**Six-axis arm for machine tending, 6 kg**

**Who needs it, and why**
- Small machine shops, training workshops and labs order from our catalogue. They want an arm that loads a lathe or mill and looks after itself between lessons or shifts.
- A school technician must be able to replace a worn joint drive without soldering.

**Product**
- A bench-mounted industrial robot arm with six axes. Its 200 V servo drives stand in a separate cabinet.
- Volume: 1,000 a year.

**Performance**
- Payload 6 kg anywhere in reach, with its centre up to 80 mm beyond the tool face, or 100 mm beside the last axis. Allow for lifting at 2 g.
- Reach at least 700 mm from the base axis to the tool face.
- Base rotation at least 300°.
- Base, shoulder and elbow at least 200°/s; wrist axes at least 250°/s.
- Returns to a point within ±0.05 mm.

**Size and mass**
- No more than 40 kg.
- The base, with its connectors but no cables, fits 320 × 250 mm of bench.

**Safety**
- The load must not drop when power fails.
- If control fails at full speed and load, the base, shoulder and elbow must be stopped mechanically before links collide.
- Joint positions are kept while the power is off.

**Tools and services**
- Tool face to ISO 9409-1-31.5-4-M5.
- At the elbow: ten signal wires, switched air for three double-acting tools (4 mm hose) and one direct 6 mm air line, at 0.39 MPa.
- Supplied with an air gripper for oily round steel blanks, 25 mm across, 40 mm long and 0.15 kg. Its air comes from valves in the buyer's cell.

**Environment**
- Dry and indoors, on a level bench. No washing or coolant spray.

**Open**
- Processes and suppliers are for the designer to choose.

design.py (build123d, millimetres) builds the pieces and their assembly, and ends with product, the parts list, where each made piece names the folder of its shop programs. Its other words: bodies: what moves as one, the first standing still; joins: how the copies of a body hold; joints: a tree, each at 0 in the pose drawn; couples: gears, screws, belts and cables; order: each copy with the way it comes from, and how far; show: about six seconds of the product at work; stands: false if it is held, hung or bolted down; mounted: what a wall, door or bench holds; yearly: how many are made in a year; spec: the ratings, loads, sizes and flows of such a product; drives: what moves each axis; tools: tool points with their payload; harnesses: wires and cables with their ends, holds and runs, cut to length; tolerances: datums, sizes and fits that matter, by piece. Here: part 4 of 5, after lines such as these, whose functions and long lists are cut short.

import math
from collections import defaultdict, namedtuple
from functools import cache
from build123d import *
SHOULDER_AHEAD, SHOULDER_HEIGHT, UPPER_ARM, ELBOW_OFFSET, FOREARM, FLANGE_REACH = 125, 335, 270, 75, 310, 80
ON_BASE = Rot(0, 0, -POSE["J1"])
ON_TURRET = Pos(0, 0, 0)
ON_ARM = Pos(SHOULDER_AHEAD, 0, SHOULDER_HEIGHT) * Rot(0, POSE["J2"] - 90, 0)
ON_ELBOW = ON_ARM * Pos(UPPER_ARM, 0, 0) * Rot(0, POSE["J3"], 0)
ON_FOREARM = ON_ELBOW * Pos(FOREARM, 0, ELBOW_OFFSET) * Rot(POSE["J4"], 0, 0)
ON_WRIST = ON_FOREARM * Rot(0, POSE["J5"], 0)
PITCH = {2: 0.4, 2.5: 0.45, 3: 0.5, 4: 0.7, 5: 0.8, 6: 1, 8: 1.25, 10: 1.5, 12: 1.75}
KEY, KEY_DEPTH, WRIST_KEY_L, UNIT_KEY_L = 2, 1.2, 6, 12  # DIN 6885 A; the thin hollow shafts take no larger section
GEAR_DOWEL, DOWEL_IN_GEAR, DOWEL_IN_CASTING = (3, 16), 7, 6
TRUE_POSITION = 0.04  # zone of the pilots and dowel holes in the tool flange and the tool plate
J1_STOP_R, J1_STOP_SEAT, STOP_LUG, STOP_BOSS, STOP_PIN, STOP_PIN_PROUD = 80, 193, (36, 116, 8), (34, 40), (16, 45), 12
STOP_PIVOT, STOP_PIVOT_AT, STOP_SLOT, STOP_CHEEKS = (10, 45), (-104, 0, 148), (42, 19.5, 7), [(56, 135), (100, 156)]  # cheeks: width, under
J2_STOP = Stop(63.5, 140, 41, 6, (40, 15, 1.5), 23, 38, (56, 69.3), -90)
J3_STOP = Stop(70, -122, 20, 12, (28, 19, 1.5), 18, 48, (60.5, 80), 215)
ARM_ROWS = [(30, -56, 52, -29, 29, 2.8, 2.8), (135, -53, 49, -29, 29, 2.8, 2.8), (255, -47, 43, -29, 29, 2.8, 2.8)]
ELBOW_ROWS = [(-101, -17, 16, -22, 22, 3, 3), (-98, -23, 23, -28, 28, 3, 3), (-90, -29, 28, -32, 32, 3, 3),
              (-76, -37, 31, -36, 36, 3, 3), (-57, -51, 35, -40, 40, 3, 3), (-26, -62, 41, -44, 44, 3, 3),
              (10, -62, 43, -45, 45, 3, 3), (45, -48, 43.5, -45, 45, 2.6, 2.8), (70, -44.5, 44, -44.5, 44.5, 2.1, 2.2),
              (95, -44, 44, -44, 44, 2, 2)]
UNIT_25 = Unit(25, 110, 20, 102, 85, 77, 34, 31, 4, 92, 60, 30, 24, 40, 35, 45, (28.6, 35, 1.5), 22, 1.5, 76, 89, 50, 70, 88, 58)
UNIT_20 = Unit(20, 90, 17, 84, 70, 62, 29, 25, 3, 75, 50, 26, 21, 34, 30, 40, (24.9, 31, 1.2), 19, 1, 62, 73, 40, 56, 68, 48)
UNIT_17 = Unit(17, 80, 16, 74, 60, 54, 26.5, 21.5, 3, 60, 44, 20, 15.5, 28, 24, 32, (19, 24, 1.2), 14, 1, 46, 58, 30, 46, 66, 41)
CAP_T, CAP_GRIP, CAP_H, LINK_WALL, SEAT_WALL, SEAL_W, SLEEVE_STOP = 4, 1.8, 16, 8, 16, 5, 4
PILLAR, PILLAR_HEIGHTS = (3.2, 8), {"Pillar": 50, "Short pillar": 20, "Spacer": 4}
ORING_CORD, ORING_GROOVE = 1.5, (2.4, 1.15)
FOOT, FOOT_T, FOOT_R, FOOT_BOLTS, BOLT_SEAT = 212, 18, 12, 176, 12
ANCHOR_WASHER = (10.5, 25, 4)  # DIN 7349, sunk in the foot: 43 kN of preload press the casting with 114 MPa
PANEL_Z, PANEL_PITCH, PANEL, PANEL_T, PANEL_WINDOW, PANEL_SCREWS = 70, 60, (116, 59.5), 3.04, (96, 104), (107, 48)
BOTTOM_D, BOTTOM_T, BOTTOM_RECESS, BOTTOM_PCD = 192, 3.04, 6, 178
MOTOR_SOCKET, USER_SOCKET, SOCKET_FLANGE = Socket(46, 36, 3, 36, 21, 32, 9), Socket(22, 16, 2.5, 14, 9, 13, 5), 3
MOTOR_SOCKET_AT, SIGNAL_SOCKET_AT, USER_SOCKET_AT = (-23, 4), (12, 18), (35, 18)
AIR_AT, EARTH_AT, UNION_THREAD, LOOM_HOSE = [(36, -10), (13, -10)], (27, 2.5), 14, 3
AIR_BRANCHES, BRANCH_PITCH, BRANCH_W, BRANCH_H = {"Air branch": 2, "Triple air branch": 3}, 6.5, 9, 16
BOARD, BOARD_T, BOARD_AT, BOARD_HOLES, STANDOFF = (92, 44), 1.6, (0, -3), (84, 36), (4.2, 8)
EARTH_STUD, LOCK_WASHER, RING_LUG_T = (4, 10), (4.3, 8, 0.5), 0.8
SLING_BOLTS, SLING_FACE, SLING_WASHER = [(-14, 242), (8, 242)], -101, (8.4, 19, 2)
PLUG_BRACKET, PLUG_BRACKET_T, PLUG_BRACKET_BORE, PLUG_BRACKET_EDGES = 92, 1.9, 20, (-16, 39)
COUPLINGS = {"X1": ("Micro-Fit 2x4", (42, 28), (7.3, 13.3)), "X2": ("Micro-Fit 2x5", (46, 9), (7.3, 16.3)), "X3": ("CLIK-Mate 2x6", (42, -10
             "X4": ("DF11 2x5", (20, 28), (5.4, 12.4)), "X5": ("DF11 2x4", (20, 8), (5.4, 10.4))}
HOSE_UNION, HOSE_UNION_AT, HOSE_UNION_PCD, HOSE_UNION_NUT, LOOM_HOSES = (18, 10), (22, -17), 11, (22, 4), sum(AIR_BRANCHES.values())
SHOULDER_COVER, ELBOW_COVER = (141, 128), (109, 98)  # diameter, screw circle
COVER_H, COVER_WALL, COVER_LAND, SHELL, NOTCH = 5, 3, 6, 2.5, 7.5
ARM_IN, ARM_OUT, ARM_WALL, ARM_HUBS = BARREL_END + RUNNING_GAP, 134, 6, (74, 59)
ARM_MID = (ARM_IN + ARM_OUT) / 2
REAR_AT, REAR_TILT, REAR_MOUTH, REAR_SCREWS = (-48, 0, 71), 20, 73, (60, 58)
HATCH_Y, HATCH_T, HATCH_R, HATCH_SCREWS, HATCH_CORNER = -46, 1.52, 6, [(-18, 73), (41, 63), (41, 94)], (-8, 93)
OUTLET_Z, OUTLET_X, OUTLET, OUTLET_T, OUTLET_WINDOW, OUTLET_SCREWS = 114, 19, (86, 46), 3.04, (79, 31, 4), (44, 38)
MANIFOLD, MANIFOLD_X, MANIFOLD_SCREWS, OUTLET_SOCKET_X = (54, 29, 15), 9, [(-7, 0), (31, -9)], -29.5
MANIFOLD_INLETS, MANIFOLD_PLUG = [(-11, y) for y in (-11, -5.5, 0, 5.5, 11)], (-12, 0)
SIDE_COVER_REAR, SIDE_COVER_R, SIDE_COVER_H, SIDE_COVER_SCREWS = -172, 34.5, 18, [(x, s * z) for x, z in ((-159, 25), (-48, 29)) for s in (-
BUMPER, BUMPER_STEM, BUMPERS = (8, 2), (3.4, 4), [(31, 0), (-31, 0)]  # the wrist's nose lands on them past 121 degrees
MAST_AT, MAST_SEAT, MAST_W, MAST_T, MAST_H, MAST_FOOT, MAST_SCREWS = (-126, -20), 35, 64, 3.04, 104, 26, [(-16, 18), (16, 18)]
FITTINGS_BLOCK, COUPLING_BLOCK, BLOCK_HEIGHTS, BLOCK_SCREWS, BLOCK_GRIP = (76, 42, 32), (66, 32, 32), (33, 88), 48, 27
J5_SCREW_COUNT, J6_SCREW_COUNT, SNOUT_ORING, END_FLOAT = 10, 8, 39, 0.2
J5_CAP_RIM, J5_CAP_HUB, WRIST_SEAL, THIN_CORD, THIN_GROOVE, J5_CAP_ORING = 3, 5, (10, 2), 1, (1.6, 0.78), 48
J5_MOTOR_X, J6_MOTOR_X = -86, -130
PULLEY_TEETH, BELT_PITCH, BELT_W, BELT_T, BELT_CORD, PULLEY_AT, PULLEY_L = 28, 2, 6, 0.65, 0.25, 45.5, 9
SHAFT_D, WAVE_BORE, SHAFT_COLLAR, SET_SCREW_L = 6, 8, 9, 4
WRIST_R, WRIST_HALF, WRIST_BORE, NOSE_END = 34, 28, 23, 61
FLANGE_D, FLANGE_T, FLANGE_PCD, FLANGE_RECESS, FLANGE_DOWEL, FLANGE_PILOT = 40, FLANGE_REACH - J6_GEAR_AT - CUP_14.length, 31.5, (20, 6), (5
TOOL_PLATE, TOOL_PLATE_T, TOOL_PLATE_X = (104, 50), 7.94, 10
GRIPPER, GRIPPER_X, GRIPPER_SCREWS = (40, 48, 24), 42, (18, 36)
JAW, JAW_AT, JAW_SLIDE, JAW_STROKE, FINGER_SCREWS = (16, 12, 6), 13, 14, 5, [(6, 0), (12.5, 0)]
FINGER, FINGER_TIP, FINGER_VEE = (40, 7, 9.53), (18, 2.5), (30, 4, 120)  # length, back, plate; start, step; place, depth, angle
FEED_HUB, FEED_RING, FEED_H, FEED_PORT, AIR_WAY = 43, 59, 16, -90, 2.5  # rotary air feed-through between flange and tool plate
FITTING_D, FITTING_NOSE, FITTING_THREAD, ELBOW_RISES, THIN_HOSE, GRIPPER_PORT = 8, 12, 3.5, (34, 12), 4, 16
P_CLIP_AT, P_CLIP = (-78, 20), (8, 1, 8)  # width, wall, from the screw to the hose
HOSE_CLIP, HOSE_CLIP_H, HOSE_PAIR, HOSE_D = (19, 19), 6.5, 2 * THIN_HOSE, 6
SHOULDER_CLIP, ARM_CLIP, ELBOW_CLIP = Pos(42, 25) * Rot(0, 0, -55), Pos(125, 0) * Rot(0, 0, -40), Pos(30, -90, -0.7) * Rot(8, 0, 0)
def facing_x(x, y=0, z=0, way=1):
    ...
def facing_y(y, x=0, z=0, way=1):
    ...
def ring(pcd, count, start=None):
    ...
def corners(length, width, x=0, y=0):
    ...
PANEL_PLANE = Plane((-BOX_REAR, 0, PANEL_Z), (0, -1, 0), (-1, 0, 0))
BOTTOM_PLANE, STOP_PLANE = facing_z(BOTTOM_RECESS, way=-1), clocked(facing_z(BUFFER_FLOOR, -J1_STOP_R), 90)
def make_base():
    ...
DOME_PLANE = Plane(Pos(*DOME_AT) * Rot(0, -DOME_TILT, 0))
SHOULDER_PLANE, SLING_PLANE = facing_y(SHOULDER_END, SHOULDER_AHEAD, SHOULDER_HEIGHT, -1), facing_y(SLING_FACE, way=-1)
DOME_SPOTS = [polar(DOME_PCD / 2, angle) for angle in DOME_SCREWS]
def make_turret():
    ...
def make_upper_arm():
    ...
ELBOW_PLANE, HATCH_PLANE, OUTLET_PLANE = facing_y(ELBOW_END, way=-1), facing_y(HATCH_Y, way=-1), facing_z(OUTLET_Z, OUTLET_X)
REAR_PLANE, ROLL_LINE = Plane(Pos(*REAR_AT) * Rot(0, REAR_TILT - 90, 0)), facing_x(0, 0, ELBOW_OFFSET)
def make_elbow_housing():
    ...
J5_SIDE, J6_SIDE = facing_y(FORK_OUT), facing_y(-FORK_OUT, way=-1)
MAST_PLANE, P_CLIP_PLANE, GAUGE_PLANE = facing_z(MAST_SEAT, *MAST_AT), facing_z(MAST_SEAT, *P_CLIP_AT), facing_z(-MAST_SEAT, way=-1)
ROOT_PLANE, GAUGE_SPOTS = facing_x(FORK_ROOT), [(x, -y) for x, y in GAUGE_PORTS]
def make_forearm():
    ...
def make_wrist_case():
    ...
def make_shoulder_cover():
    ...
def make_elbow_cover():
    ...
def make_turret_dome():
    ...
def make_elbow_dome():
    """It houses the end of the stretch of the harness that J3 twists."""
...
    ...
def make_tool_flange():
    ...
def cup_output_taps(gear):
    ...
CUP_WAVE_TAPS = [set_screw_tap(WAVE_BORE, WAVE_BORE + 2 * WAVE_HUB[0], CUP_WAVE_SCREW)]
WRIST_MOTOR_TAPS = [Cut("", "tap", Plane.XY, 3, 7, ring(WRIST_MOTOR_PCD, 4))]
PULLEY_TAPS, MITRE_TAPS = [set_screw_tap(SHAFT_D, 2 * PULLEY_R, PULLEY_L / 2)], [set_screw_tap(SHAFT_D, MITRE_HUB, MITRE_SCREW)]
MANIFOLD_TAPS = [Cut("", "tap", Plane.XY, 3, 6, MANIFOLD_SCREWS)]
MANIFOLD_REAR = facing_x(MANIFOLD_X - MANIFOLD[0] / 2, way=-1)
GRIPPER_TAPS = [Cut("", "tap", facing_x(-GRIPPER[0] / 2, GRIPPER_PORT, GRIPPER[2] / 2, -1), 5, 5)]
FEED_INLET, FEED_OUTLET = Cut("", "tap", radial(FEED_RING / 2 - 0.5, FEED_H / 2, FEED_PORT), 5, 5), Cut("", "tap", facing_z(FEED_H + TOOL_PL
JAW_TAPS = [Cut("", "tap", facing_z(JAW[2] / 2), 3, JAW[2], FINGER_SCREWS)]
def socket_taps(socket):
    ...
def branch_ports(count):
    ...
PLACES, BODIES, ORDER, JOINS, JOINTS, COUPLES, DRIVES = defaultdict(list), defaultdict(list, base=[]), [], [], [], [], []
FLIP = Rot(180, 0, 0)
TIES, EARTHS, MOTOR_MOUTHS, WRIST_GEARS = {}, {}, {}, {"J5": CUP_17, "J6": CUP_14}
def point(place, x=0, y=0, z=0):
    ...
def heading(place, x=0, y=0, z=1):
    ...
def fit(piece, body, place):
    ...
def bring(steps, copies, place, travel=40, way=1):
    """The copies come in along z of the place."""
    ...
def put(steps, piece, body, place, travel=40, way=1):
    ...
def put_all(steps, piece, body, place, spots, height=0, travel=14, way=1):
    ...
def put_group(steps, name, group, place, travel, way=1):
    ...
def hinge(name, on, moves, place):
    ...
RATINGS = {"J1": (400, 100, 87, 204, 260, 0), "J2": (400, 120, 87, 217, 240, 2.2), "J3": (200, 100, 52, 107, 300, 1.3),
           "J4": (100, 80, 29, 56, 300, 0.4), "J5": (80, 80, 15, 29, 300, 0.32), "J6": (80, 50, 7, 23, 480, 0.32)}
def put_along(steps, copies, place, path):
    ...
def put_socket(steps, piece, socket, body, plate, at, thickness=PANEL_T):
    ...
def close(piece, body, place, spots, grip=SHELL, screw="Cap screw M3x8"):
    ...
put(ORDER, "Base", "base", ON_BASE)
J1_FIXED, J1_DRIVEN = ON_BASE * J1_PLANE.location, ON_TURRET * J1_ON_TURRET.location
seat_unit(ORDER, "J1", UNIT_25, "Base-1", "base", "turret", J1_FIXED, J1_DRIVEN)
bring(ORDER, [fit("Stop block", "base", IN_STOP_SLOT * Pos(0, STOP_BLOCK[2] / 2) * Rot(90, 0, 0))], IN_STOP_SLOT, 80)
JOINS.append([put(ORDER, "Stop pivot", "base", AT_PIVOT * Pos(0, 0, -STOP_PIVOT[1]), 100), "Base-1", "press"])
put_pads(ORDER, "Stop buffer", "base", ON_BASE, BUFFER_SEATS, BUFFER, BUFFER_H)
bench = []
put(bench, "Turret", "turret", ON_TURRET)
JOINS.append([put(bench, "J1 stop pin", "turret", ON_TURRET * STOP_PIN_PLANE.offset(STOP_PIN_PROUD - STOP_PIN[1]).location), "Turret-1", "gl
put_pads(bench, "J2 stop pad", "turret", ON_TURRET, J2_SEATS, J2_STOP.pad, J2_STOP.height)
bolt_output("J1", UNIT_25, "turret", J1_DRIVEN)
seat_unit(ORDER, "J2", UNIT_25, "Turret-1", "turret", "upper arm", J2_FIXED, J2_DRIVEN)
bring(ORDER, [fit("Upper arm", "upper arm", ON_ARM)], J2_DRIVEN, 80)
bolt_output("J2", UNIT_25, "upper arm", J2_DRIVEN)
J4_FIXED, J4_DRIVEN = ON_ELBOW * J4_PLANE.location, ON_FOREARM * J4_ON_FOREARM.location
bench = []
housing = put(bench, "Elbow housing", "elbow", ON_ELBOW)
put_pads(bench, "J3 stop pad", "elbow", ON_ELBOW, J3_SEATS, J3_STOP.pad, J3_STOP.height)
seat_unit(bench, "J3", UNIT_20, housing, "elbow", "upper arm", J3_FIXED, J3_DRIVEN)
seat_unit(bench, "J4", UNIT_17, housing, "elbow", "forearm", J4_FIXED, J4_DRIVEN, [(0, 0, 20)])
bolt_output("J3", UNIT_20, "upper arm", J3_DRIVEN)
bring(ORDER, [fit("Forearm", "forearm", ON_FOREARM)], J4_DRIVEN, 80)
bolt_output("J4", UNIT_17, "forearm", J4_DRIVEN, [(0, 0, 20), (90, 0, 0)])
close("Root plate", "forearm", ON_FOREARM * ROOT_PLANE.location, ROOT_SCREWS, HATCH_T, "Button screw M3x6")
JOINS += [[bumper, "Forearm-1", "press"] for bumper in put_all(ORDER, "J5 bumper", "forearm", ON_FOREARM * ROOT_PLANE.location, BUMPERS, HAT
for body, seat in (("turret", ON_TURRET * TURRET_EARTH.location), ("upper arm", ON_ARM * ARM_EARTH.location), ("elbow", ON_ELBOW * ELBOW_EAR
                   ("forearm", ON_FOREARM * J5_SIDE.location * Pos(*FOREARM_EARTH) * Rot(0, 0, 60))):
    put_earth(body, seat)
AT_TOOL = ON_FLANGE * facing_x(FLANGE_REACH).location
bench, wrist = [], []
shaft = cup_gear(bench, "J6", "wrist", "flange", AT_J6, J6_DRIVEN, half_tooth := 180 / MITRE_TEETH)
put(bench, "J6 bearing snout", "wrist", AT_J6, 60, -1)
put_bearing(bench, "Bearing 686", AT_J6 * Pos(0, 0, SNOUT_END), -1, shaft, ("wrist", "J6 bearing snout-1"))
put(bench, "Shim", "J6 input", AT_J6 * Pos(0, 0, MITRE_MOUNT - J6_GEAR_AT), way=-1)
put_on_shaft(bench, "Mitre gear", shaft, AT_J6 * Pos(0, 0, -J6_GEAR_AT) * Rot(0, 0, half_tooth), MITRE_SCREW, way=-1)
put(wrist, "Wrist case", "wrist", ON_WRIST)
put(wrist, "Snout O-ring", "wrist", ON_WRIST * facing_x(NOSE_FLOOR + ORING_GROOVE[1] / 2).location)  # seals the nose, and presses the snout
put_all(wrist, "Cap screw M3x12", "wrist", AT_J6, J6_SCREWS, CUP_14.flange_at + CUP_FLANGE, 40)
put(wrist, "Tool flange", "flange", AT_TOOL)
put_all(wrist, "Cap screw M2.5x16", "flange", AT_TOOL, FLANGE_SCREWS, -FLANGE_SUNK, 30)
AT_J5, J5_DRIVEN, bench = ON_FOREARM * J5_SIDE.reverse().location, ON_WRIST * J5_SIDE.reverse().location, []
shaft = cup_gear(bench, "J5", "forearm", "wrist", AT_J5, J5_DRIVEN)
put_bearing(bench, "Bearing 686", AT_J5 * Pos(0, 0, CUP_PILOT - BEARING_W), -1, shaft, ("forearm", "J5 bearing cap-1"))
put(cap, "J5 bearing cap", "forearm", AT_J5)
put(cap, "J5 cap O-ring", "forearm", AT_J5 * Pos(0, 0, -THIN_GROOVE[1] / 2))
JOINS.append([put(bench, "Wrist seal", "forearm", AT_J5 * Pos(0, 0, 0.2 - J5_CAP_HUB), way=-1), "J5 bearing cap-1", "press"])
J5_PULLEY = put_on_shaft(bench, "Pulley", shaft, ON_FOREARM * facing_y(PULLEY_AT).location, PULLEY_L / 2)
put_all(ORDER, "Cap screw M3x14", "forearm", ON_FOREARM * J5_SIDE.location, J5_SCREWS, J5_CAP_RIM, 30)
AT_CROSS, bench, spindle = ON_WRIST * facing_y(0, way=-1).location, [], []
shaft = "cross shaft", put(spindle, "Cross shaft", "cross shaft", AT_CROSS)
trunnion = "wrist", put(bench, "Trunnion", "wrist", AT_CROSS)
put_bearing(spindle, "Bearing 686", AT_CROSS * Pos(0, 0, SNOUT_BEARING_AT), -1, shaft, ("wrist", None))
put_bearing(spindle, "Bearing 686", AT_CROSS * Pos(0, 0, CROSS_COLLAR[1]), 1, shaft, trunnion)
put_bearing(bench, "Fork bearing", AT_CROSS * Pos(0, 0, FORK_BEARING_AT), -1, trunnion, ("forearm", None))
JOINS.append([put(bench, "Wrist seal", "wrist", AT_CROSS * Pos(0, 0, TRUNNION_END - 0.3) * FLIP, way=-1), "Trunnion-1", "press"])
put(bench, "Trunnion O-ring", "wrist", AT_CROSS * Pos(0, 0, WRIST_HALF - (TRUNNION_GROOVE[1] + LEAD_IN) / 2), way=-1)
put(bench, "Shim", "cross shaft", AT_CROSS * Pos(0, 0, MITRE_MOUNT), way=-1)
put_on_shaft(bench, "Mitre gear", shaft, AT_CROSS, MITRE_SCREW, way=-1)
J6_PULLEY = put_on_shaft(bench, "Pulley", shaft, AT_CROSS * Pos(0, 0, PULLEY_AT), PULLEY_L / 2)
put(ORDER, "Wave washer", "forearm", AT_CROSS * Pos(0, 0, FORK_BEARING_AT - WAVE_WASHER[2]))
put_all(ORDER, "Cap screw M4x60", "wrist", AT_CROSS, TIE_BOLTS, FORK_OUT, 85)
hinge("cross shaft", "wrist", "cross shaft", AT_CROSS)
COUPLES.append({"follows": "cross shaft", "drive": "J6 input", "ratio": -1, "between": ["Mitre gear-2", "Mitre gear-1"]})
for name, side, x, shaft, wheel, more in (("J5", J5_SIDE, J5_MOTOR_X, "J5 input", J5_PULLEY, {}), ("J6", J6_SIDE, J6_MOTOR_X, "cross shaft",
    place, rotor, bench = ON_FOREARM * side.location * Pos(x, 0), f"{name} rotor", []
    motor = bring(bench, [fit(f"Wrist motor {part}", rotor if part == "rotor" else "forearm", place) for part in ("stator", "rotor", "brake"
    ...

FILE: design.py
# ---- outlet plate and connector plate, each of which brings its harness; then the covers
ON_OUTLET, bench = ON_ELBOW * OUTLET_PLANE.location, []
put(bench, "Outlet plate", "elbow", ON_OUTLET)
put(bench, "Valve manifold", "elbow", ON_OUTLET, way=-1)
put_all(bench, "Button screw M3x8", "elbow", ON_OUTLET, MANIFOLD_SCREWS, OUTLET_T)
HAND_SOCKET = put_socket(bench, "User socket", USER_SOCKET, "elbow", ON_OUTLET, (OUTLET_SOCKET_X, 0), OUTLET_T)
put_group(ORDER, "outlets", bench, ON_OUTLET, 40)
put_all(ORDER, "Button screw M3x8", "elbow", ON_OUTLET, corners(*OUTLET_SCREWS), OUTLET_T)
ON_PANEL, bench = ON_BASE * PANEL_PLANE.location * Pos(0, -PANEL_PITCH / 2), []
PANEL_OUTSIDE = ON_PANEL * Pos(0, 0, PANEL_T)
AT_EARTH = ON_PANEL * Pos(*EARTH_AT) * FLIP
put(bench, "Connector plate", "base", ON_PANEL)
JOINS.append([put(bench, "Earth stud", "base", AT_EARTH * Pos(0, 0, -PANEL_T), way=-1), "Connector plate-1", "press"])
put(bench, "Earth lock washer", "base", AT_EARTH)
put(bench, "Earth nut", "base", AT_EARTH * Pos(0, 0, LOCK_WASHER[2] + RING_LUG_T))
put_socket(bench, "Motor socket", MOTOR_SOCKET, "base", ON_PANEL, MOTOR_SOCKET_AT)
put_socket(bench, "Signal socket", USER_SOCKET, "base", ON_PANEL, SIGNAL_SOCKET_AT)
BASE_SOCKET = put_socket(bench, "User socket", USER_SOCKET, "base", ON_PANEL, USER_SOCKET_AT)
UNIONS = [put(bench, "Air union", "base", PANEL_OUTSIDE * Pos(*at)) for at in AIR_AT]
bring(bench, [fit("Union nut", "base", ON_PANEL * Pos(*at) * FLIP) for at in AIR_AT], ON_PANEL, way=-1)
JOINS += [[put(bench, piece, "base", PANEL_OUTSIDE * Pos(*at, -UNION_THREAD) * FLIP), union, "press"] for piece, at, union in zip(AIR_BRANCHES, AIR_AT, UNIONS)]
put_group(ORDER, "connector panel", bench, ON_PANEL, 60)
put_all(ORDER, "Button screw M4x8", "base", PANEL_OUTSIDE, corners(*PANEL_SCREWS))
ON_BATTERY_COVER, bench = ON_PANEL * Pos(0, PANEL_PITCH), []
ON_BOARD = ON_BATTERY_COVER * Pos(*BOARD_AT, PANEL_T - STANDOFF[1]) * FLIP
cover = put(bench, "Battery cover", "base", ON_BATTERY_COVER)
JOINS += [[standoff, cover, "press"] for standoff in put_all(bench, "Standoff", "base", ON_BOARD, corners(*BOARD_HOLES), -STANDOFF[1], way=-1)]
put(bench, "Battery board", "base", ON_BOARD)
put_all(bench, "Cap screw M3x6", "base", ON_BOARD, corners(*BOARD_HOLES), BOARD_T)
put_group(ORDER, "batteries", bench, ON_BATTERY_COVER, 60)
put_all(ORDER, "Button screw M4x8", "base", ON_BATTERY_COVER, corners(*PANEL_SCREWS), PANEL_T)
close("Bottom plate", "base", ON_BASE * BOTTOM_PLANE.location, ring(BOTTOM_PCD, 4), BOTTOM_T, "Button screw M4x8")
close("Turret dome", "turret", ON_TURRET * DOME_PLANE.location, DOME_SPOTS)
close("Shoulder cover", "turret", ON_TURRET * SHOULDER_PLANE.location, ring(SHOULDER_COVER[1], 3, 90))
close("Shoulder cover", "upper arm", ON_ARM * facing_y(ARM_OUT).location, ring(SHOULDER_COVER[1], 3, 90))
close("Elbow cover", "elbow", ON_ELBOW * ELBOW_PLANE.location, ring(ELBOW_COVER[1], 3, 90))
close("Elbow dome", "upper arm", ON_ARM * facing_y(ARM_OUT, UPPER_ARM).location, ring(ELBOW_COVER[1], 3, 90))
close("Rear cap", "elbow", ON_ELBOW * REAR_PLANE.location, corners(*REAR_SCREWS))
close("Hatch", "elbow", ON_ELBOW * HATCH_PLANE.location, HATCH_SCREWS, HATCH_T, "Cap screw M3x6")
for side in (J5_SIDE, J6_SIDE):
    close("Side cover", "forearm", ON_FOREARM * side.location, SIDE_COVER_SCREWS)
JOINS += [[plug, "Forearm-1", "press"] for plug in put_all(ORDER, "Blanking plug", "forearm", ON_FOREARM * GAUGE_PLANE.location, GAUGE_SPOTS)]
put_all(ORDER, "Sling washer", "turret", ON_TURRET * SLING_PLANE.location, SLING_BOLTS)
put_all(ORDER, "Button screw M8x12", "turret", ON_TURRET * SLING_PLANE.location, SLING_BOLTS, SLING_WASHER[2], 20)
for piece, height in (("Anchor washer", BOLT_SEAT), ("Anchor bolt", BOLT_SEAT + ANCHOR_WASHER[2])):
    ANCHORS = [put_along(ORDER, [fit(piece, "base", ON_BASE * Pos(x, y, height))], ON_BASE, [(0, 0, 40), (0, 3 * y, 0)]) for x, y in corners(FOOT_BOLTS, FOOT_BOLTS)]

# ---- the user's fittings and gripper
ON_MAST = ON_FOREARM * MAST_PLANE.location
close("Mast", "forearm", ON_MAST, MAST_SCREWS, MAST_T, "Button screw M4x8")
for piece, height in zip(("Fittings block", "Coupling block"), BLOCK_HEIGHTS):
    put(ORDER, piece, "forearm", place := ON_MAST * MAST_FACE.location * Pos(0, height))
    put_all(ORDER, "Cap screw M3x30", "forearm", place, ring(BLOCK_SCREWS, 2, 0), BLOCK_GRIP, 40)
JOINS.append([put(ORDER, "Dowel", "flange", AT_TOOL * Pos(FLANGE_PCD / 2, 0, -FLANGE_DOWEL[1])), "Tool flange-1", "press"])
AT_FEED, ON_FEED = ON_WRIST * facing_x(FLANGE_REACH).location, AT_TOOL * Pos(0, 0, FEED_H)
bring(ORDER, [fit("Feed-through hub", "flange", AT_TOOL), fit("Feed-through ring", "wrist", AT_FEED)], AT_TOOL)
JOINS.append([put(ORDER, "Dowel", "flange", ON_FEED * Pos(FLANGE_PCD / 2, 0, -FLANGE_DOWEL[1])), "Feed-through hub-1", "press"])
put(ORDER, "Tool plate", "flange", ON_FEED)
put_all(ORDER, "Cap screw M5x30", "flange", ON_FEED, ring(FLANGE_PCD, 4), TOOL_PLATE_T, 40)
ON_GRIPPER = ON_FEED * Pos(GRIPPER_X, 0, TOOL_PLATE_T)
JAWS = {name: ON_GRIPPER * facing_y(way * JAW_AT, GRIPPER[0] / 2, GRIPPER[2] / 2, way).location for name, way in (("grip", 1), ("second jaw", -1))}
bring(ORDER, [fit("Gripper body", "flange", ON_GRIPPER), fit("Driven jaw", "grip", JAWS["grip"]), fit("Second jaw", "second jaw", JAWS["second jaw"])], ON_GRIPPER)
put_all(ORDER, "Cap screw M3x30", "flange", ON_GRIPPER, corners(*GRIPPER_SCREWS), GRIPPER[2], 40)
for name, place in JAWS.items():
    bring(ORDER, [fit("Finger", name, place * Pos(0, FINGER[2] / 2, JAW[2] / 2) * Rot(90, 0, 0))], place)
    put_all(ORDER, "Cap screw M3x12", name, place, FINGER_SCREWS, JAW[2] / 2 + FINGER[1])
    JOINTS.append({"name": name, "type": "slide", "on": "flange", "moves": name, "at": point(place), "axis": heading(place), "range": [-JAW_STROKE, 0]})
GRIPPER_INLET, FEED_IN = ON_GRIPPER * GRIPPER_TAPS[0].plane.location, AT_FEED * FEED_INLET.plane.location * Rot(0, 0, 180)
FEED_OUT, AT_P_CLIP = AT_TOOL * FEED_OUTLET.plane.location * Rot(0, 0, 215), ON_FOREARM * P_CLIP_PLANE.location
put(ORDER, "Straight fitting", "flange", GRIPPER_INLET, 8)
put(ORDER, "Elbow fitting", "flange", FEED_OUT)
put(ORDER, "Long elbow fitting", "wrist", FEED_IN)
close("P-clip", "forearm", AT_P_CLIP, [(0, 0)], 2 * P_CLIP[1], "Button screw M4x8")
CLIPS = {"shoulder": ("upper arm", "Shoulder cover-2", ON_ARM * facing_y(ARM_OUT + COVER_H).location * SHOULDER_CLIP),
         "arm": ("upper arm", "Upper arm-1", ON_ARM * facing_y(ARM_MID + ARM_ROWS[1][4]).location * ARM_CLIP),
         "elbow": ("elbow", "Elbow housing-1", ON_ELBOW * facing_y(ELBOW_ROWS[6][4]).location * ELBOW_CLIP)}
JOINS += [[put(ORDER, "Hose clip", body, place, 15), link, "glue"] for body, link, place in CLIPS.values()]
COUPLES.append({"follows": "second jaw", "drive": "grip", "ratio": 1, "between": ["Second jaw-1", "Driven jaw-1"], "unit": True})
DRIVES.append({"joint": "grip", "by": ["Gripper body-1", "Driven jaw-1"], "rated": 24, "peak": 30, "speed": 100})  # N a jaw from the spring, on the blank and with the jaws open

inner_joints, JOINTS = JOINTS, []
for name, on, moves, place in (("J1", "base", "turret", J1_FIXED), ("J2", "turret", "upper arm", ON_ARM * facing_y(0).location),
                               ("J3", "upper arm", "elbow", ON_ELBOW * facing_y(0).location), ("J4", "elbow", "forearm", J4_FIXED),
                               ("J5", "forearm", "wrist", ON_WRIST * facing_y(0).location), ("J6", "wrist", "flange", AT_TOOL)):
    hinge(name, on, moves, place)
JOINTS += inner_joints

# ================================================================ harness
# The cabinet holds the six servo drives, five brake outputs and the two stop contactors; its cables end at the motor socket and the signal socket.
#   motor phases   200 V PWM from the drives: J1 and J2 2.6 A (7.8 peak), J3 1.5 A, J4 0.9 A, J5 and J6 0.8 A; alone with earth on the motor socket;
#                  behind it they cross only Micro-Fit 3.0 housings, rated 600 V: X1, X2 and M1 to M6
#   earth          AWG18 from the motor socket to the base, turret, upper arm, elbow housing and forearm (0.07 ohm in all), and AWG22 from these to each motor;
#                  it crosses the plug pairs twice, in X1 and X2
#   brakes         24 V, 1.3 A in all, from the signal socket: a wire to each of J2 to J6, and one return; a stop drops them with the motor power
#   encoders       12 V, 0.2 A (0.2 V lost by J5) and a screened RS-485 pair from the signal socket, through the battery board,
#                  looped from J1 to J5, whose terminator is switched on
#   back-up        3.6 V, under 1 mA, from the two lithium cells on the battery board, along the encoder line
#   valves         24 V, 0.1 A: a common and six solenoid wires from the user socket to the manifold
#   user signals   ten wires, 24 V, 0.5 A, from the user socket on the base to the one on the elbow
#   air            0.39 MPa, in five 3 mm hoses: two feed the valves, and three carry the direct 6 mm line
# Base and arm have a harness each. On the bench it is soldered to its sockets, screwed behind its plate and tested; it goes in with that plate, free ends first.
# The tails are staggered, so that the plugs pass each sleeve one behind the other. The two harnesses meet on the plug bracket under the turret's dome.
# All wires are insulated for 600 V. In the joints they lie loose: each bears 2000 degrees of twist a metre, and a 3 mm hose 667 (1.75% of shear).
# They are tied with the joints at mid-travel. The straight stretches of J1 to J3 are 272, 181 and 217 long, and twist by 625, 602 and 658 degrees a metre.
# Lugs and contacts that take more than one wire have barrels for the summed section.
BASE_LOOM, ARM_LOOM = ({"name": name, "after": plate, "ends": {}, "holds": {}, "wires": [], "cables": []} for name, plate in (("Base", "@connector panel"), ("Arm", "@outlets")))


def end_on(copy, by, place, **more):
    return {"on": copy, "by": by, "at": point(place), "out": heading(place), "row": heading(place, 0, 1, 0), **more}


def contacts(copy, place, rings):
    spots = [spot for pcd, count in rings for spot in ring(pcd, count)]
    return end_on(copy, "solder", place, pins={str(k): point(place, *spot) for k, spot in enumerate(spots, 1)})


def ring_lug(copy, seat):
    return {"on": copy, "by": "ring M4", "at": point(seat, z=LOCK_WASHER[2]), "out": heading(seat, 1, 0, 0), "row": heading(seat)}


def looped(net, in_base, in_arm, gauge, colour, amps):
    """Wires from pin to pin in each harness; the first pin in the arm is also the last one in the base."""
    for loom, pins in ((BASE_LOOM, in_base and in_base + in_arm[:1]), (ARM_LOOM, in_arm)):
        loom["wires"] += [[net, a, b, f"AWG{gauge} PTFE flex 600 V {colour}", amps] for a, b in zip(pins, pins[1:])]


for name, (power, signal) in MOTOR_MOUTHS.items():
    encoder = f"Wrist motor encoder-{1 + (name == 'J6')}" if name in WRIST_GEARS else f"{name} motor encoder-1"
    (BASE_LOOM if name == "J1" else ARM_LOOM)["ends"] |= {f"M{name[1]}": end_on(encoder, "Micro-Fit 2x3", power, keyed=f"marker sleeve {name}"),
                                                          f"E{name[1]}": end_on(encoder, "DF11 2x3", signal, keyed=f"marker sleeve {name}")}
UNDER_VALVES, ON_PLUG_BRACKET = ON_OUTLET * Pos(0, 0, -MANIFOLD[2]), PLACES["Plug bracket"][0] * Pos(0, 0, PLUG_BRACKET_T)
AIR_PORTS = [(f"{piece}-1", PLACES[piece][0] * Pos(*port, BRANCH_H)) for piece, count in AIR_BRANCHES.items() for port in branch_ports(count)]
BASE_LOOM["ends"] |= {
    "motor": contacts("Motor socket-1", ON_PANEL * Pos(*MOTOR_SOCKET_AT, -MOTOR_SOCKET.rear) * FLIP, [(25, 12), (13, 6), (0, 1)]),
    "signal": contacts("Signal socket-1", ON_PANEL * Pos(*SIGNAL_SOCKET_AT, -USER_SOCKET.rear) * FLIP, [(8, 9), (3, 3)]),
    "user": contacts(BASE_SOCKET, ON_PANEL * Pos(*USER_SOCKET_AT, -USER_SOCKET.rear) * FLIP, [(8, 11), (4, 6)]),
    "base earth": ring_lug("Earth stud-1", AT_EARTH * Rot(0, 0, 180)),
    "bus in": {"board": "Battery board-1", "ref": "J1"}, "bus out": {"board": "Battery board-1", "ref": "J2"},
    **{f"air {k}": end_on(branch, "fitting", port) for k, (branch, port) in enumerate(AIR_PORTS, 1)}}
ARM_LOOM["ends"] |= {
    "hand": contacts(HAND_SOCKET, ON_OUTLET * Pos(OUTLET_SOCKET_X, 0, -USER_SOCKET.rear) * FLIP, [(8, 11), (4, 6)]),
    "valves": end_on("Valve manifold-1", "JST GH 7", UNDER_VALVES * Pos(*MANIFOLD_PLUG) * Rot(0, 0, 90) * FLIP),
    **{f"{body} earth": ring_lug(*screw) for body, screw in EARTHS.items()},
    **{f"inlet {k}": end_on("Valve manifold-1", "fitting", ON_OUTLET * MANIFOLD_REAR.location * Pos(*inlet), after=HAND_SOCKET) for k, inlet in enumerate(MANIFOLD_INLETS, 1)}}
for loom, other, side, mouth in ((BASE_LOOM, "Arm", Pos(), HOSE_UNION[1] - 2), (ARM_LOOM, "Base", FLIP, -HOSE_UNION[1])):
    for name, (by, at, _) in COUPLINGS.items():
        loom["ends"][name] = end_on("Plug bracket-1", by, ON_PLUG_BRACKET * Pos(*at) * side, mates=f"{other}.{name}", row=heading(ON_PLUG_BRACKET, 0, 1, 0))
    for k, port in enumerate(ring(HOSE_UNION_PCD, LOOM_HOSES), 1):
        loom["ends"][f"union {k}"] = end_on("Hose union-1", "fitting", PLACES["Hose union"][0] * Pos(*port, mouth) * side)
# The arm's X2 is too wide for the J3 sleeve, and M5 and M6 for that of J4. Their wires are threaded with the contacts crimped on, each marked with its cavity;
# the contacts then latch into the housings, and the harness is tested again.
for name in ("X2", "M5", "M6"):
    ARM_LOOM["ends"][name]["fitted_in_place"] = True

for axis, (gauge, amps, plug, first) in enumerate([(22, 2.6, "", 0), (22, 2.6, "X1", 0), (24, 1.5, "X1", 3), (24, 0.9, "X2", 0), (24, 0.8, "X2", 3), (24, 0.8, "X2", 6)], 1):
    for k, (phase, colour) in enumerate(zip("UVW", ("red", "white", "black")), 1):
        source, motor = f"motor.{3 * axis - 3 + k}", f"M{axis}.{k}"
        looped(f"{phase}{axis}", *(([source], [f"{plug}.{first + k}", motor]) if plug else ([source, motor], [])), gauge, colour, amps)
looped("PE", ["motor.19", "base earth.1"], ["X1.8", *[f"{body} earth.1" for body in EARTHS]], 18, "green-yellow", 0)
looped("PE", ["base earth.1"], ["X2.10", "turret earth.1"], 22, "green-yellow", 0)
looped("PE", ["base earth.1", "M1.4"], [], 22, "green-yellow", 0)
for axis, body in enumerate(("turret", "elbow", "elbow", "forearm", "forearm"), 2):
    looped("PE", [], [f"{body} earth.1", f"M{axis}.4"], 22, "green-yellow", 0)
for axis, amps in enumerate((0.35, 0.3, 0.25, 0.2, 0.2), 2):
    looped(f"BRAKE{axis}", [f"signal.{5 + axis}"], [f"X3.{5 + axis}", f"M{axis}.5"], 26, "orange", amps)
looped("BRAKE-", ["signal.12"], ["X3.12", *[f"M{axis}.6" for axis in (2, 3, 4, 6, 5)]], 24, "blue", 1.3)
BASE_BUS, ARM_BUS = ["bus out", "E1"], ["X3", "E2", "E3", "E4", "E6", "E5"]
for k, net, colour, amps in ((1, "+12V", "red", 0.2), (2, "GND", "black", 0.2), (6, "VBAT", "brown", 0.01)):
    looped(net, [f"signal.{k}", f"bus in.{k}"] * (net != "VBAT"), [], 28, colour, amps)
    looped(net, [f"{end}.{k}" for end in BASE_BUS], [f"{end}.{k}" for end in ARM_BUS], 28, colour, amps)
BUS_CORES = [[net, str(k), str(k), colour, 0.02] for k, (net, colour) in enumerate((("SD+", "blue"), ("SD-", "violet"), ("SCREEN", "grey")), 3)]
for loom, ends in ((BASE_LOOM, ["signal", "bus in"]), (BASE_LOOM, BASE_BUS + ARM_BUS[:1]), (ARM_LOOM, ARM_BUS)):
    loom["cables"] += [{"kind": "2x0.05 screened twisted pair with drain wire, robot cable 600 V", "d": 1.7, "from": start, "to": end, "cores": BUS_CORES}
                       for start, end in zip(ends, ends[1:])]
for k in range(1, 11):
    looped(f"USER{k}", [f"user.{k}"], [f"X4.{k}", f"hand.{k}"], 28, "grey", 0.5)
for k in range(1, 8):
    looped(f"VALVE{k}" if k < 7 else "VALVE24V", [f"user.{10 + k}"], [f"X5.{k}", f"valves.{k}"], 28, "yellow", 0.1)
for loom, start, end in ((BASE_LOOM, "air", "union"), (ARM_LOOM, "union", "inlet")):
    loom["cables"] += [{"kind": "PU hose 3x2", "d": LOOM_HOSE, "from": f"{start} {k}", "to": f"{end} {k}"} for k in range(1, LOOM_HOSES + 1)]

for name, (bracket, place) in TIES.items():
    (BASE_LOOM if name.startswith("J1") else ARM_LOOM)["holds"][name] = {"tie": bracket, "at": point(place), "along": heading(place)}


def fork(frame, at, along):
    return {"at": point(frame, *at), "along": heading(frame, *along)}


def led(frame, *spots):
    return [point(frame, *spot) for spot in spots]


BASE_LOOM["holds"]["base fork"] = fork(ON_BASE, (-66, 0, 37), (-1, -0.4, 0.1))
ARM_LOOM["holds"] |= {"elbow fork": fork(ON_ELBOW, (-14, -23, 53), (-0.65, 0.65, 0.4)), "wrist fork": fork(ON_FOREARM, (-148, 48, 9), (0.9, 0.1, 0.4))}
J4_REAR, J4_FRONT = PLACES["Tie bracket"]

BASE_LOOM["runs"] = [
    *[[end, length, "base fork"] for end, length in (("motor", 100), ("signal", 95), ("user", 100), ("base earth", 110))],
    *[[f"air {k}", length, "base fork"] for k, length in enumerate((75, 80, 65, 65, 70), 1)],
    *[{"via": [end, 230, *led(ON_BASE, (-75, -35, 100), (-38, y, 90), (-45, y, 55), (-85, -22, 48)), "base fork"], "cover": "braid"}
      for end, y in (("bus in", -66), ("bus out", -60))],  # slack to draw the battery cover out
    ["base fork", 145, *led(ON_BASE, (-48, 22, 26), (-36, 44, 20), (-12, 46, 15), (0, 22, 13)), "J1 motor", 273, "J1 output"],
    *[["J1 motor", 80, end] for end in ("M1", "E1")],
    *[["J1 output", length, end] for end, length in (("X5", 38), ("X4", 52), ("X3", 66), ("X2", 80), ("X1", 96))],
    *[["J1 output", length, f"union {k}"] for k, length in enumerate((54, 46, 48, 54, 58), 1)]]
ARM_LOOM["runs"] = [
    *[[end, length, "plug tie"] for end, length in (("X4", 48), ("X5", 62), ("X1", 76), ("X2", 94), ("X3", 112))],
    *[[f"union {k}", length, "plug tie"] for k, length in enumerate((80, 75, 80, 88, 90), 1)],
    ["plug tie", 88, "shoulder tie", 90, *led(ON_TURRET, (89, -68, 314), (109, -83, 326)), "J2 motor", 182, "J2 output",
     90, *led(ON_ARM, (18, 129, 0), (42, 114, 0)), "lower arm tie"],
    {"via": ["lower arm tie", 145, "upper arm tie"], "cover": "ties"},
    ["upper arm tie", 140, *led(ON_ARM, (234, 124, 0), (234, 162, 0), (252, 183, 0)), "J3 output", 217, "J3 motor",
     100, *led(ON_ELBOW, (0, -70, 18), (-2, -52, 40)), "elbow fork"],
    *[["elbow fork", length, *led(ON_ELBOW, (-44, y - 10, 61), (-54, y, 84)), end]  # slack to lift the outlet plate
      for end, length, y in (*[(f"inlet {k}", 122 + k, y) for k, (_, y) in enumerate(MANIFOLD_INLETS, 1)], ("valves", 120, 2), ("hand", 126, 3))],
    ["elbow fork", 60, "M4"], ["elbow fork", 35, "E4"],
    ["J2 motor", 56, "turret earth"], ["J2 motor", 74, "E2"], ["J2 motor", 88, "M2"], ["lower arm tie", 85, "upper arm earth"],
    ["J3 motor", 70, "M3"], ["J3 motor", 76, "E3"], ["J3 motor", 42, "elbow earth"],
    ["J3 motor", 120, *led(ON_ELBOW, (-2, -68, 16), (-6, -50, 34), (-8, -22, 39)), "J4 motor",
     199, *led(J4_REAR, (7, 0, 10), (1, 0, -8)), *led(J4_FRONT, (1, 0, -8), (7, 0, 12)), "J4 output", 24, "wrist fork"],
    ["wrist fork", 16, "M6"], ["wrist fork", 30, "forearm earth"], ["wrist fork", 48, "E6"],
    *[["wrist fork", length, *led(ON_FOREARM, (-112, 20, 25), (-100, -20, 25)), end] for end, length in (("M5", 134), ("E5", 150))]]


def hose(name, kind, d, start, end, via, holds=()):
    return {"name": name, "ends": {"in": start, "out": end}, "holds": dict(holds), "runs": [["in", *via, "out"]],
            "cables": [{"kind": kind, "d": d, "from": "in", "to": "out"}]}


def block_mouth(way, block=0):
    length, _, depth = (FITTINGS_BLOCK, COUPLING_BLOCK)[block]
    return ON_MAST * MAST_FACE.location * facing_x(way * (length / 2 + 3), BLOCK_HEIGHTS[block] - 7, depth / 2 - 7, way).location


def block_port(way, block=0):
    return end_on(("Fittings block-1", "Coupling block-1")[block], "fitting", block_mouth(way, block))


# A pair of hoses comes from valves in the cell, outside along the arm. One works the gripper; the other is shut by its coupling until a second tool is plugged in.
OUTER_HOSES = {
    "name": "Outer hoses",
    "ends": {"cell": {"by": "open", "at": [159, 146, 5], "out": [-0.45, 0, 0.9]}, "gripper": block_port(-1), "second tool": block_port(-1, 1)},
    "holds": {name: {"by": f"Hose clip-{k}", "at": point(place, z=HOSE_CLIP_H), "along": heading(place, 1, 0, 0)} for k, (name, (*_, place)) in enumerate(CLIPS.items(), 1)},
    "runs": [["cell", 780, *[[x, 150, z] for x, z in ((106, 70), (30, 84), (-20, 122), (30, 155), (145, 125), (215, 160), (243, 240), (212, 330))],
              "shoulder", 92, "arm",
              420, *[point(ON_TURRET, *at) for at in ((200, 125, 520), (218, 100, 590), (255, 72, 655), (305, 56, 675), (358, 52, 632))], "elbow"],
             *[["elbow", length, *[point(ON_ELBOW, x, y, z + rise) for x, y, z in ((100, 62, 70), (138, 120, 55), (103, 118, 95), (110, 50, 122))], end]
               for end, length, rise in (("gripper", 370, -10), ("second tool", 390, 10))]],
    "cables": [{"kind": "purple PU hose 4x2.5", "d": THIN_HOSE, "from": "cell", "to": end} for end in ("gripper", "second tool")]}
HARNESSES = [
    BASE_LOOM, ARM_LOOM, OUTER_HOSES,
    # the gripper's air bends past the J5 axis and crosses J6 in the feed-through, behind the tool plate
    hose("Wrist air", "grey PU hose 4x2.5", THIN_HOSE, block_port(1), end_on("Long elbow fitting-1", "fitting", FEED_IN * radial(FITTING_NOSE, ELBOW_RISES[0]).location),
         [71, "clip", 245, *[point(ON_FOREARM, *at) for at in ((-66, 62, 26), (-35, 72, -10), (5, 66, 12))]],
         {"clip": {"by": "P-clip-1", "at": point(AT_P_CLIP, P_CLIP[2], 0, THIN_HOSE / 2 + P_CLIP[1] + 0.5), "along": heading(AT_P_CLIP, 0, 1, 0)}}),
    hose("Tool air", "grey PU hose 4x2.5", THIN_HOSE, end_on("Elbow fitting-1", "fitting", FEED_OUT * radial(FITTING_NOSE, ELBOW_RISES[1]).location),
         end_on("Straight fitting-1", "fitting", GRIPPER_INLET * Pos(0, 0, FITTING_NOSE)),
         [115, *[point(ON_FEED, x, y, TOOL_PLATE_T + ELBOW_RISES[1]) for x, y in ((-28, -15), (-44, 2), (-26, 18))]])]

# ================================================================ list of pieces
CREAM, BLUE = "#e8e9d0", "#3d547c"


def made(names, material, finish):
    return {name: {"folder": name.lower().replace(" ", "_"), "material": material, "finish": finish} for name in names}


def bought(name, finish, grams, taps=(), **more):
    threads = [{"male": False, "d": cut.size, "pitch": PITCH[cut.size], "from": point(cut.plane.location, *spot), "to": point(cut.plane.location, *spot, -cut.depth)}
               for cut in taps for spot in cut.spots]
    return {"bought": name, "finish": finish, "grams": grams, **({"threads": threads} if threads else {}), **more}


def male_thread(d, length):
    return [{"male": True, "d": d, "pitch": PITCH[d], "from": [0, 0, 0], "to": [0, 0, -length]}]


def fine_thread(d, end, male=True):
    return [{"male": male, "d": d, "pitch": 1, "from": [0, 0, 0], "to": [0, 0, end]}]


UNITS = {"J1": UNIT_25, "J2": UNIT_25, "J3": UNIT_20, "J4": UNIT_17}
GEAR_GRAMS = {25: (640, 600, 200), 20: (380, 390, 120), 17: (290, 260, 80)}
MOTOR_GRAMS = {"J1": (1500, 380, 150, 0), "J2": (1350, 420, 150, 420), "J3": (680, 220, 110, 260), "J4": (370, 140, 70, 140)}
GRIPPER_TYPE = "pneumatic cylinder with gripper jaws on a rack and pinion, closed by a spring with 24 N a jaw and opened by air, bore 16, stroke 10"
FEED_TYPE = "rotary air feed-through for an ISO 9409-1-31.5 flange, one way, M5 ports"
ENCODER_TYPE = "17-bit absolute encoder for 7 to 14 V with switchable terminator"
PIECES = {
    # The castings are A356-T6: before they are milled, a heat treater holds them 8 h at 540 C, quenches them in hot water and ages them 5 h at 155 C,
    # to a yield of 185 MPa and 80 HB at least. They are listed under the plain alloy
    **made(["Base"], "aluminium A356", f"{BLUE} paint"),
    **made(["Turret", "Upper arm", "Elbow housing", "Forearm", "Wrist case"], "aluminium A356", f"{CREAM} paint"),
    **made(["Shoulder cover", "Elbow cover", "Elbow dome", "Turret dome", "Rear cap", "Side cover"], "ABS V0", f"{CREAM} plastic"),
    **made(["Hatch", "Root plate", "Outlet plate"], "steel DC01", f"{CREAM} paint"),
    **made(["Bottom plate", "Connector plate", "Battery cover", "Motor plate"], "steel DC01", "zinc steel"),
    **made(["Tie bracket", "Tie bar", "Tie post", "Plug bracket", "Mast", "Finger"], "structural steel S355", "zinc steel"),
    **made(["Stop block"], "wear steel 450 HB", "blackened steel"),
    **made(["Stop buffer", "J2 stop pad", "J3 stop pad"], "TPU", "black plastic"),
    **made([f"Cable sleeve {size}" for size in GEAR_GRAMS], "acetal (POM)", "white plastic"),
    **made([f"{name} {size}" for name in ("Adapter", "Seal cap") for size in GEAR_GRAMS], "aluminium 6061-T6", "aluminium"),
    **made(["J5 bearing cap", "J6 bearing snout", "Trunnion", "Tool plate"], "aluminium 6061-T6", "aluminium"),
    **made(["J5 input shaft", "J6 input shaft", "Cross shaft", "Tool flange"], "alloy steel 42CrMo4", "blackened steel"),
    **made(["Battery board"], "FR4", "green plastic"),
    **{name: {"bought": f"ISO4762 {name.split()[-1]}", "finish": "zinc steel" if name[-4:] in ("M3x6", "M3x8") else "blackened steel"}
       for name in PLACES if name.startswith("Cap screw")},
    **{name: {"bought": f"ISO7380 {name.split()[-1]}", "finish": "zinc steel"} for name in PLACES if name.startswith("Button screw")},
    "Anchor bolt": bought("socket head anchor screw M10, length to suit the bench", "blackened steel", 28),  # drawn down to the mounting face
    "Anchor washer": bought("hardened washer DIN 7349, {} x {} x {}".format(*ANCHOR_WASHER), "blackened steel", 13),
    "Set screw M3x4": {"bought": "ISO4026 M3x4"},
    "Dowel": {"bought": "ISO2338 5x14"},
    "Gear dowel": {"bought": "ISO2338 {}x{}".format(*GEAR_DOWEL)},
    "Stop pivot": {"bought": "ISO2338 {}x{}".format(*STOP_PIVOT)},
    "J1 stop pin": bought("hardened dowel pin, {} h6 x {}".format(*STOP_PIN), "steel", 70),
    **{f"Key {KEY}x{KEY}x{length}": bought(f"parallel key DIN 6885 A {KEY} x {KEY} x {length}", "steel", 0.03 * length) for length in (WRIST_KEY_L, UNIT_KEY_L)},
    "Standoff": {"bought": "STANDOFF M3x8"},
    "Union nut": {"bought": "ISO4035 M12x1"},
    **{f"Bearing 686 {which} ring": {"bought": "BEARING 686"} for which in ("inner", "outer")},
    **{f"Fork bearing {which} ring": bought("sealed ball bearing 6808-2RS/C3, 40 x 52 x 7", "steel", 16) for which in ("inner", "outer")},
    "Shim": bought("shim ring 6 x 8 x 1", "steel", 0.2),
    **{name: bought("spacer tube {} x {} x {}".format(*PILLAR, height), "aluminium", round(height / 9, 1)) for name, height in PILLAR_HEIGHTS.items()},
    "Sling washer": bought("black sealing washer 8.4 x 19 x 2", "blackened steel", 3),
    "J5 bumper": bought("push-in urethane stem bumper {} x {}, 90 Shore A".format(*BUMPER), f"{CREAM} plastic", 0.2, material="TPU"),
    "Sealing screw M4x16": bought("socket cap sealing screw M4x16 with a captive O-ring under its head", "steel", 2.4, threads=male_thread(4, 16)),
    "Wrist seal": bought("shaft sealing ring G {} x {} x {}".format(SHAFT_D, *WRIST_SEAL), "black rubber", 0.2, material="rubber NBR"),
    "J5 cap O-ring": {"bought": f"ORING {J5_CAP_ORING}x{THIN_CORD}"},
    "Trunnion O-ring": {"bought": f"ORING {WRIST_BORE}x{THIN_CORD}"},
    "Wave washer": bought("wave washer for a 52 mm bearing seat, 2.5 high when free", "steel", 1),  # drawn flat, as high as it sits
    "Snout O-ring": {"bought": f"ORING {SNOUT_ORING}x{ORING_CORD}"},
    "Earth stud": {"bought": "STUD M4x10"},
    "Earth nut": {"bought": "ISO4032 M4"},
    "Earth lock washer": bought("serrated lock washer DIN 6798 A 4.3", "steel", 0.2),
    "Blanking plug": bought("blanking plug for a 10 mm hole", "black rubber", 1, material="rubber NBR"),
    "Pulley": bought("timing pulley 2GT, 28 teeth, bore 6 with keyway", "aluminium", 5, PULLEY_TAPS),
    "Mitre gear": bought("hardened mitre gear, module 1, 20 teeth, bore 6 with keyway", "steel", 17, MITRE_TAPS),
    "Motor socket": bought("rear-mounting circular socket with tapped flange, 19 contacts, 500 V 10 A", "aluminium", 85, socket_taps(MOTOR_SOCKET)),
    "Signal socket": bought("rear-mounting circular socket with tapped flange, 12 contacts, 30 V 2 A", "aluminium", 14, socket_taps(USER_SOCKET)),
    "User socket": bought("rear-mounting circular socket with tapped flange, 17 contacts, 30 V 1.5 A", "aluminium", 14, socket_taps(USER_SOCKET)),
    "Air union": bought("bulkhead push-in union for 6 mm hose, M12x1", "steel", 18, threads=fine_thread(12, -UNION_THREAD)),
    "Hose union": bought("five-way bulkhead push-in union for 3 mm hose, M18x1", "aluminium", 14, threads=fine_thread(HOSE_UNION[0], -HOSE_UNION[1])),
    "Hose union nut": bought("panel nut M18x1", "steel", 5, threads=fine_thread(HOSE_UNION[0], HOSE_UNION_NUT[1], male=False)),
    "Valve manifold": bought("manifold with three 5/2 double-solenoid valves, 24 V 0.35 W, six 4 mm ports and one 6 mm through port, self-sealing", "grey plastic", 90, MANIFOLD_TAPS),
    "Fittings block": bought("push-in fittings block, four ways for 4 mm hose", "#b4b3a2 plastic", 110),
    "Coupling block": bought("self-sealing push-in coupling block, four ways for 4 mm hose", "#55574f plastic", 80),
    "Hose clip": bought("self-adhesive clip for two 4 mm hoses", "white plastic", 1),
    "P-clip": bought("nylon P-clip for 4 mm hose and an M4 screw", "white plastic", 0.4, material="PA6"),
    **{name: bought(f"plug-in branch fitting from 6 mm to {count} hoses of 3 mm", "grey plastic", 2 * count) for name, count in AIR_BRANCHES.items()},
    **{name: bought(f"push-in {name.lower()}, M5, for 4 mm hose", "steel", grams, threads=male_thread(5, FITTING_THREAD))
       for name, grams in (("Straight fitting", 4), ("Elbow fitting", 6), ("Long elbow fitting", 12))},
    "Feed-through hub": bought(FEED_TYPE, "aluminium", 70, [FEED_OUTLET]),
    "Feed-through ring": bought(FEED_TYPE, "aluminium", 50, [FEED_INLET]),
    "Gripper body": bought(GRIPPER_TYPE, "aluminium", 130, GRIPPER_TAPS),
    **{jaw: bought(GRIPPER_TYPE, "steel", 14, JAW_TAPS) for jaw in ("Driven jaw", "Second jaw")}}
for name, unit in UNITS.items():
    watts, ratio, *_, brake = RATINGS[name]
    gear = f"hat-type strain wave reducer with sealed crossed-roller bearing, size {unit.size}, {ratio}:1, wave generator bored {unit.shaft_d} H6 and keyed to order"
    motor = f"AC servomotor 200 V {watts} W with keyed hollow shaft, {ENCODER_TYPE}" + f" and 24 V spring brake, {brake} N m" * (brake > 0)
    for part, grams, taps in zip(("flexspline", "circular spline", "wave generator"), GEAR_GRAMS[unit.size], ((), output_taps(unit), wave_taps(unit))):
        PIECES[f"{name} {part}"] = bought(gear, "steel", grams, taps)
    for part, finish, grams, taps in zip(("stator", "rotor", "encoder", "brake"), ("black paint", "steel", "dark grey paint", "aluminium"),
                                         MOTOR_GRAMS[name], (motor_taps(unit), (), encoder_taps(unit), ())):
        if grams:
            PIECES[f"{name} motor {part}"] = bought(motor, finish, grams, taps)
    PIECES[f"Lip seal {unit.size}"] = bought(f"radial shaft seal {unit.shaft_d} x {unit.seal_d} x {SEAL_W}", "black rubber", 4, material="rubber NBR")
    PIECES[f"Input seal {unit.size}"] = bought(f"radial shaft seal {unit.collar_d} x {unit.input_seal_d} x {SEAL_W}", "black rubber", 4, material="rubber NBR")
    PIECES[f"Circlip {unit.size}"] = bought(f"circlip DIN 471, {unit.shaft_d} x {unit.circlip[2]}", "blackened steel", 2)
    PIECES[f"O-ring {unit.size}"] = {"bought": f"ORING {oring_bore(unit)}x{ORING_CORD}"}
    PIECES[f"Cap O-ring {unit.size}"] = {"bought": f"ORING {cap_oring_bore(unit)}x{ORING_CORD}"}
    PIECES[f"Cable bush {unit.size}"] = bought(f"flared nylon cable bush for a {bush_d(unit)} mm bore", "black plastic", 1, material="PA6")
for name, kind, motor_x, weights in (("J5", "short-cup", J5_MOTOR_X, (145, 100, 55)), ("J6", "high-torque cup", J6_MOTOR_X, (120, 80, 45))):
    cup = WRIST_GEARS[name]
    gear = f"{kind} strain wave reducer with sealed crossed-roller bearing and closed output, size {cup.size}, {RATINGS[name][1]}:1, keyed bore {WAVE_BORE}"
    for part, grams, taps in zip(("circular spline", "flexspline", "wave generator"), weights, ((), cup_output_taps(cup), CUP_WAVE_TAPS)):
        PIECES[f"{name} {part}"] = bought(gear, "steel", grams, taps)
    PIECES[f"{name} belt"] = bought(f"toothed belt 2GT, {PULLEY_TEETH * BELT_PITCH - 2 * motor_x} x {BELT_W}", "black rubber", 3, material="rubber CR")
for part, finish, grams, taps in (("stator", "black paint", 260, WRIST_MOTOR_TAPS), ("rotor", "steel", 90, ()),
                                  ("brake", "aluminium", 90, ()), ("encoder", "dark grey plastic", 35, ())):
    PIECES[f"Wrist motor {part}"] = bought(f"AC servomotor 200 V 80 W with keyed shaft, {ENCODER_TYPE} and 24 V spring brake, {RATINGS['J5'][-1]} N m", finish, grams, taps)


def located(cuts, *turned_bores):
    """A pilot and its dowel go in together, so their holes are held in position."""
    reamed = [(point(cut.plane.location, *spot, -cut.depth / 2), cut.size) for cut in cuts if cut.kind == "ream" for spot in cut.spots]
    return {"features": [{"at": at, "d": d, "size": "H7", "position": TRUE_POSITION} for at, d in (*turned_bores, *reamed)]}


TOLERANCES = {"Tool flange": located(TOOL_FLANGE_CUTS, ([0, 0, -FLANGE_RECESS[1] / 2], FLANGE_RECESS[0])), "Tool plate": located(TOOL_PLATE_CUTS)}


def placed(name, piece):
    return [place * piece for place in PLACES[name]]


if __name__ == "__main__":
    assembly = Compound(children=[
        *placed("Base", make_base()),  # Base
        *placed("Turret", make_turret()),  # Turret
        *placed("Upper arm", make_upper_arm()),  # Upper arm
        *placed("Elbow housing", make_elbow_housing()),  # Elbow housing
        *placed("Forearm", make_forearm()),  # Forearm
        *placed("Wrist case", make_wrist_case()),  # Wrist case
        *placed("Shoulder cover", make_shoulder_cover()),  # Shoulder cover
        *placed("Elbow cover", make_elbow_cover()),  # Elbow cover
        *placed("Elbow dome", make_elbow_dome()),  # Elbow dome
        *placed("Turret dome", make_turret_dome()),  # Turret dome
        *placed("Rear cap", make_rear_cap()),  # Rear cap
        *placed("Side cover", make_side_cover()),  # Side cover
        *placed("Bottom plate", make_bottom_plate()),  # Bottom plate
        *placed("Connector plate", make_connector_plate()),  # Connector plate
        *placed("Battery cover", make_battery_cover()),  # Battery cover
        *placed("Outlet plate", make_outlet_plate()),  # Outlet plate
        *placed("Hatch", make_hatch()),  # Hatch
        *placed("Root plate", make_root_plate()),  # Root plate
        *placed("Tie bracket", make_tie_bracket()),  # Tie bracket
        *placed("Tie bar", make_tie_bar()),  # Tie bar
        *placed("Tie post", make_tie_post()),  # Tie post
        *placed("Plug bracket", make_plug_bracket()),  # Plug bracket
        *placed("Stop block", make_stop_block()),  # Stop block

        *placed("J2 stop pad", make_stop_pad(J2_STOP.pad, J2_STOP.height)),  # J2 stop pad
        *placed("J3 stop pad", make_stop_pad(J3_STOP.pad, J3_STOP.height)),  # J3 stop pad
        *placed("Motor plate", make_motor_plate()),  # Motor plate
        *placed("Mast", make_mast()),  # Mast
        *placed("Tool plate", make_tool_plate()),  # Tool plate
        *placed("Finger", make_finger()),  # Finger
        *placed("Battery board", make_battery_board()),  # Battery board
        *placed("J5 bearing cap", make_j5_bearing_cap()),  # J5 bearing cap
        *placed("J6 bearing snout", make_j6_bearing_snout()),  # J6 bearing snout
        *placed("J5 input shaft", make_j5_input_shaft()),  # J5 input shaft
        *placed("J6 input shaft", make_j6_input_shaft()),  # J6 input shaft
        *placed("Cross shaft", make_cross_shaft()),  # Cross shaft
        *placed("Trunnion", make_trunnion()),  # Trunnion
        *placed("Tool flange", make_tool_flange()),  # Tool flange
        *placed("Adapter 25", make_adapter(UNIT_25)),  # Adapter 25
        *placed("Seal cap 25", make_seal_cap(UNIT_25)),  # Seal cap 25
        *placed("Cable sleeve 25", make_cable_sleeve(UNIT_25)),  # Cable sleeve 25
        *placed("Lip seal 25", make_lip_seal(UNIT_25.shaft_d, UNIT_25.seal_d)),  # Lip seal 25
        *placed("Input seal 25", make_lip_seal(UNIT_25.collar_d, UNIT_25.input_seal_d)),  # Input seal 25
        *placed("Circlip 25", make_circlip(UNIT_25)),  # Circlip 25
        *placed("O-ring 25", make_oring(oring_bore(UNIT_25))),  # O-ring 25
        *placed("Cap O-ring 25", make_oring(cap_oring_bore(UNIT_25))),  # Cap O-ring 25
        *placed("Cable bush 25", make_cable_bush(UNIT_25)),  # Cable bush 25
        *placed("Adapter 20", make_adapter(UNIT_20)),  # Adapter 20
        *placed("Seal cap 20", make_seal_cap(UNIT_20)),  # Seal cap 20
        *placed("Cable sleeve 20", make_cable_sleeve(UNIT_20)),  # Cable sleeve 20
        *placed("Lip seal 20", make_lip_seal(UNIT_20.shaft_d, UNIT_20.seal_d)),  # Lip seal 20
        *placed("Input seal 20", make_lip_seal(UNIT_20.collar_d, UNIT_20.input_seal_d)),  # Input seal 20
        *placed("Circlip 20", make_circlip(UNIT_20)),  # Circlip 20
        *placed("O-ring 20", make_oring(oring_bore(UNIT_20))),  # O-ring 20
        *placed("Cap O-ring 20", make_oring(cap_oring_bore(UNIT_20))),  # Cap O-ring 20
        *placed("Cable bush 20", make_cable_bush(UNIT_20)),  # Cable bush 20
        *placed("Adapter 17", make_adapter(UNIT_17)),  # Adapter 17
        *placed("Seal cap 17", make_seal_cap(UNIT_17)),  # Seal cap 17
        *placed("Cable sleeve 17", make_cable_sleeve(UNIT_17)),  # Cable sleeve 17
        *placed("Lip seal 17", make_lip_seal(UNIT_17.shaft_d, UNIT_17.seal_d)),  # Lip seal 17
        *placed("Input seal 17", make_lip_seal(UNIT_17.collar_d, UNIT_17.input_seal_d)),  # Input seal 17
        *placed("Circlip 17", make_circlip(UNIT_17)),  # Circlip 17
        *placed("O-ring 17", make_oring(oring_bore(UNIT_17))),  # O-ring 17
        *placed("Cap O-ring 17", make_oring(cap_oring_bore(UNIT_17))),  # Cap O-ring 17
        *placed("Cable bush 17", make_cable_bush(UNIT_17)),  # Cable bush 17
        *placed("J1 flexspline", make_flexspline(UNIT_25)),  # J1 flexspline
        *placed("J1 circular spline", make_circular_spline(UNIT_25)),  # J1 circular spline
        *placed("J1 wave generator", make_wave_generator(UNIT_25)),  # J1 wave generator
        *placed("J1 motor stator", make_stator(UNIT_25, brake=False)),  # J1 motor stator
        *placed("J1 motor rotor", make_rotor(UNIT_25, brake=False)),  # J1 motor rotor
        *placed("J1 motor encoder", make_encoder(UNIT_25)),  # J1 motor encoder
        *placed("J2 flexspline", make_flexspline(UNIT_25)),  # J2 flexspline
        *placed("J2 circular spline", make_circular_spline(UNIT_25)),  # J2 circular spline
        *placed("J2 wave generator", make_wave_generator(UNIT_25)),  # J2 wave generator
        *placed("J2 motor stator", make_stator(UNIT_25)),  # J2 motor stator
        *placed("J2 motor rotor", make_rotor(UNIT_25)),  # J2 motor rotor
        *placed("J2 motor encoder", make_encoder(UNIT_25)),  # J2 motor encoder
        *placed("J2 motor brake", make_brake(UNIT_25)),  # J2 motor brake
        *placed("J3 flexspline", make_flexspline(UNIT_20)),  # J3 flexspline
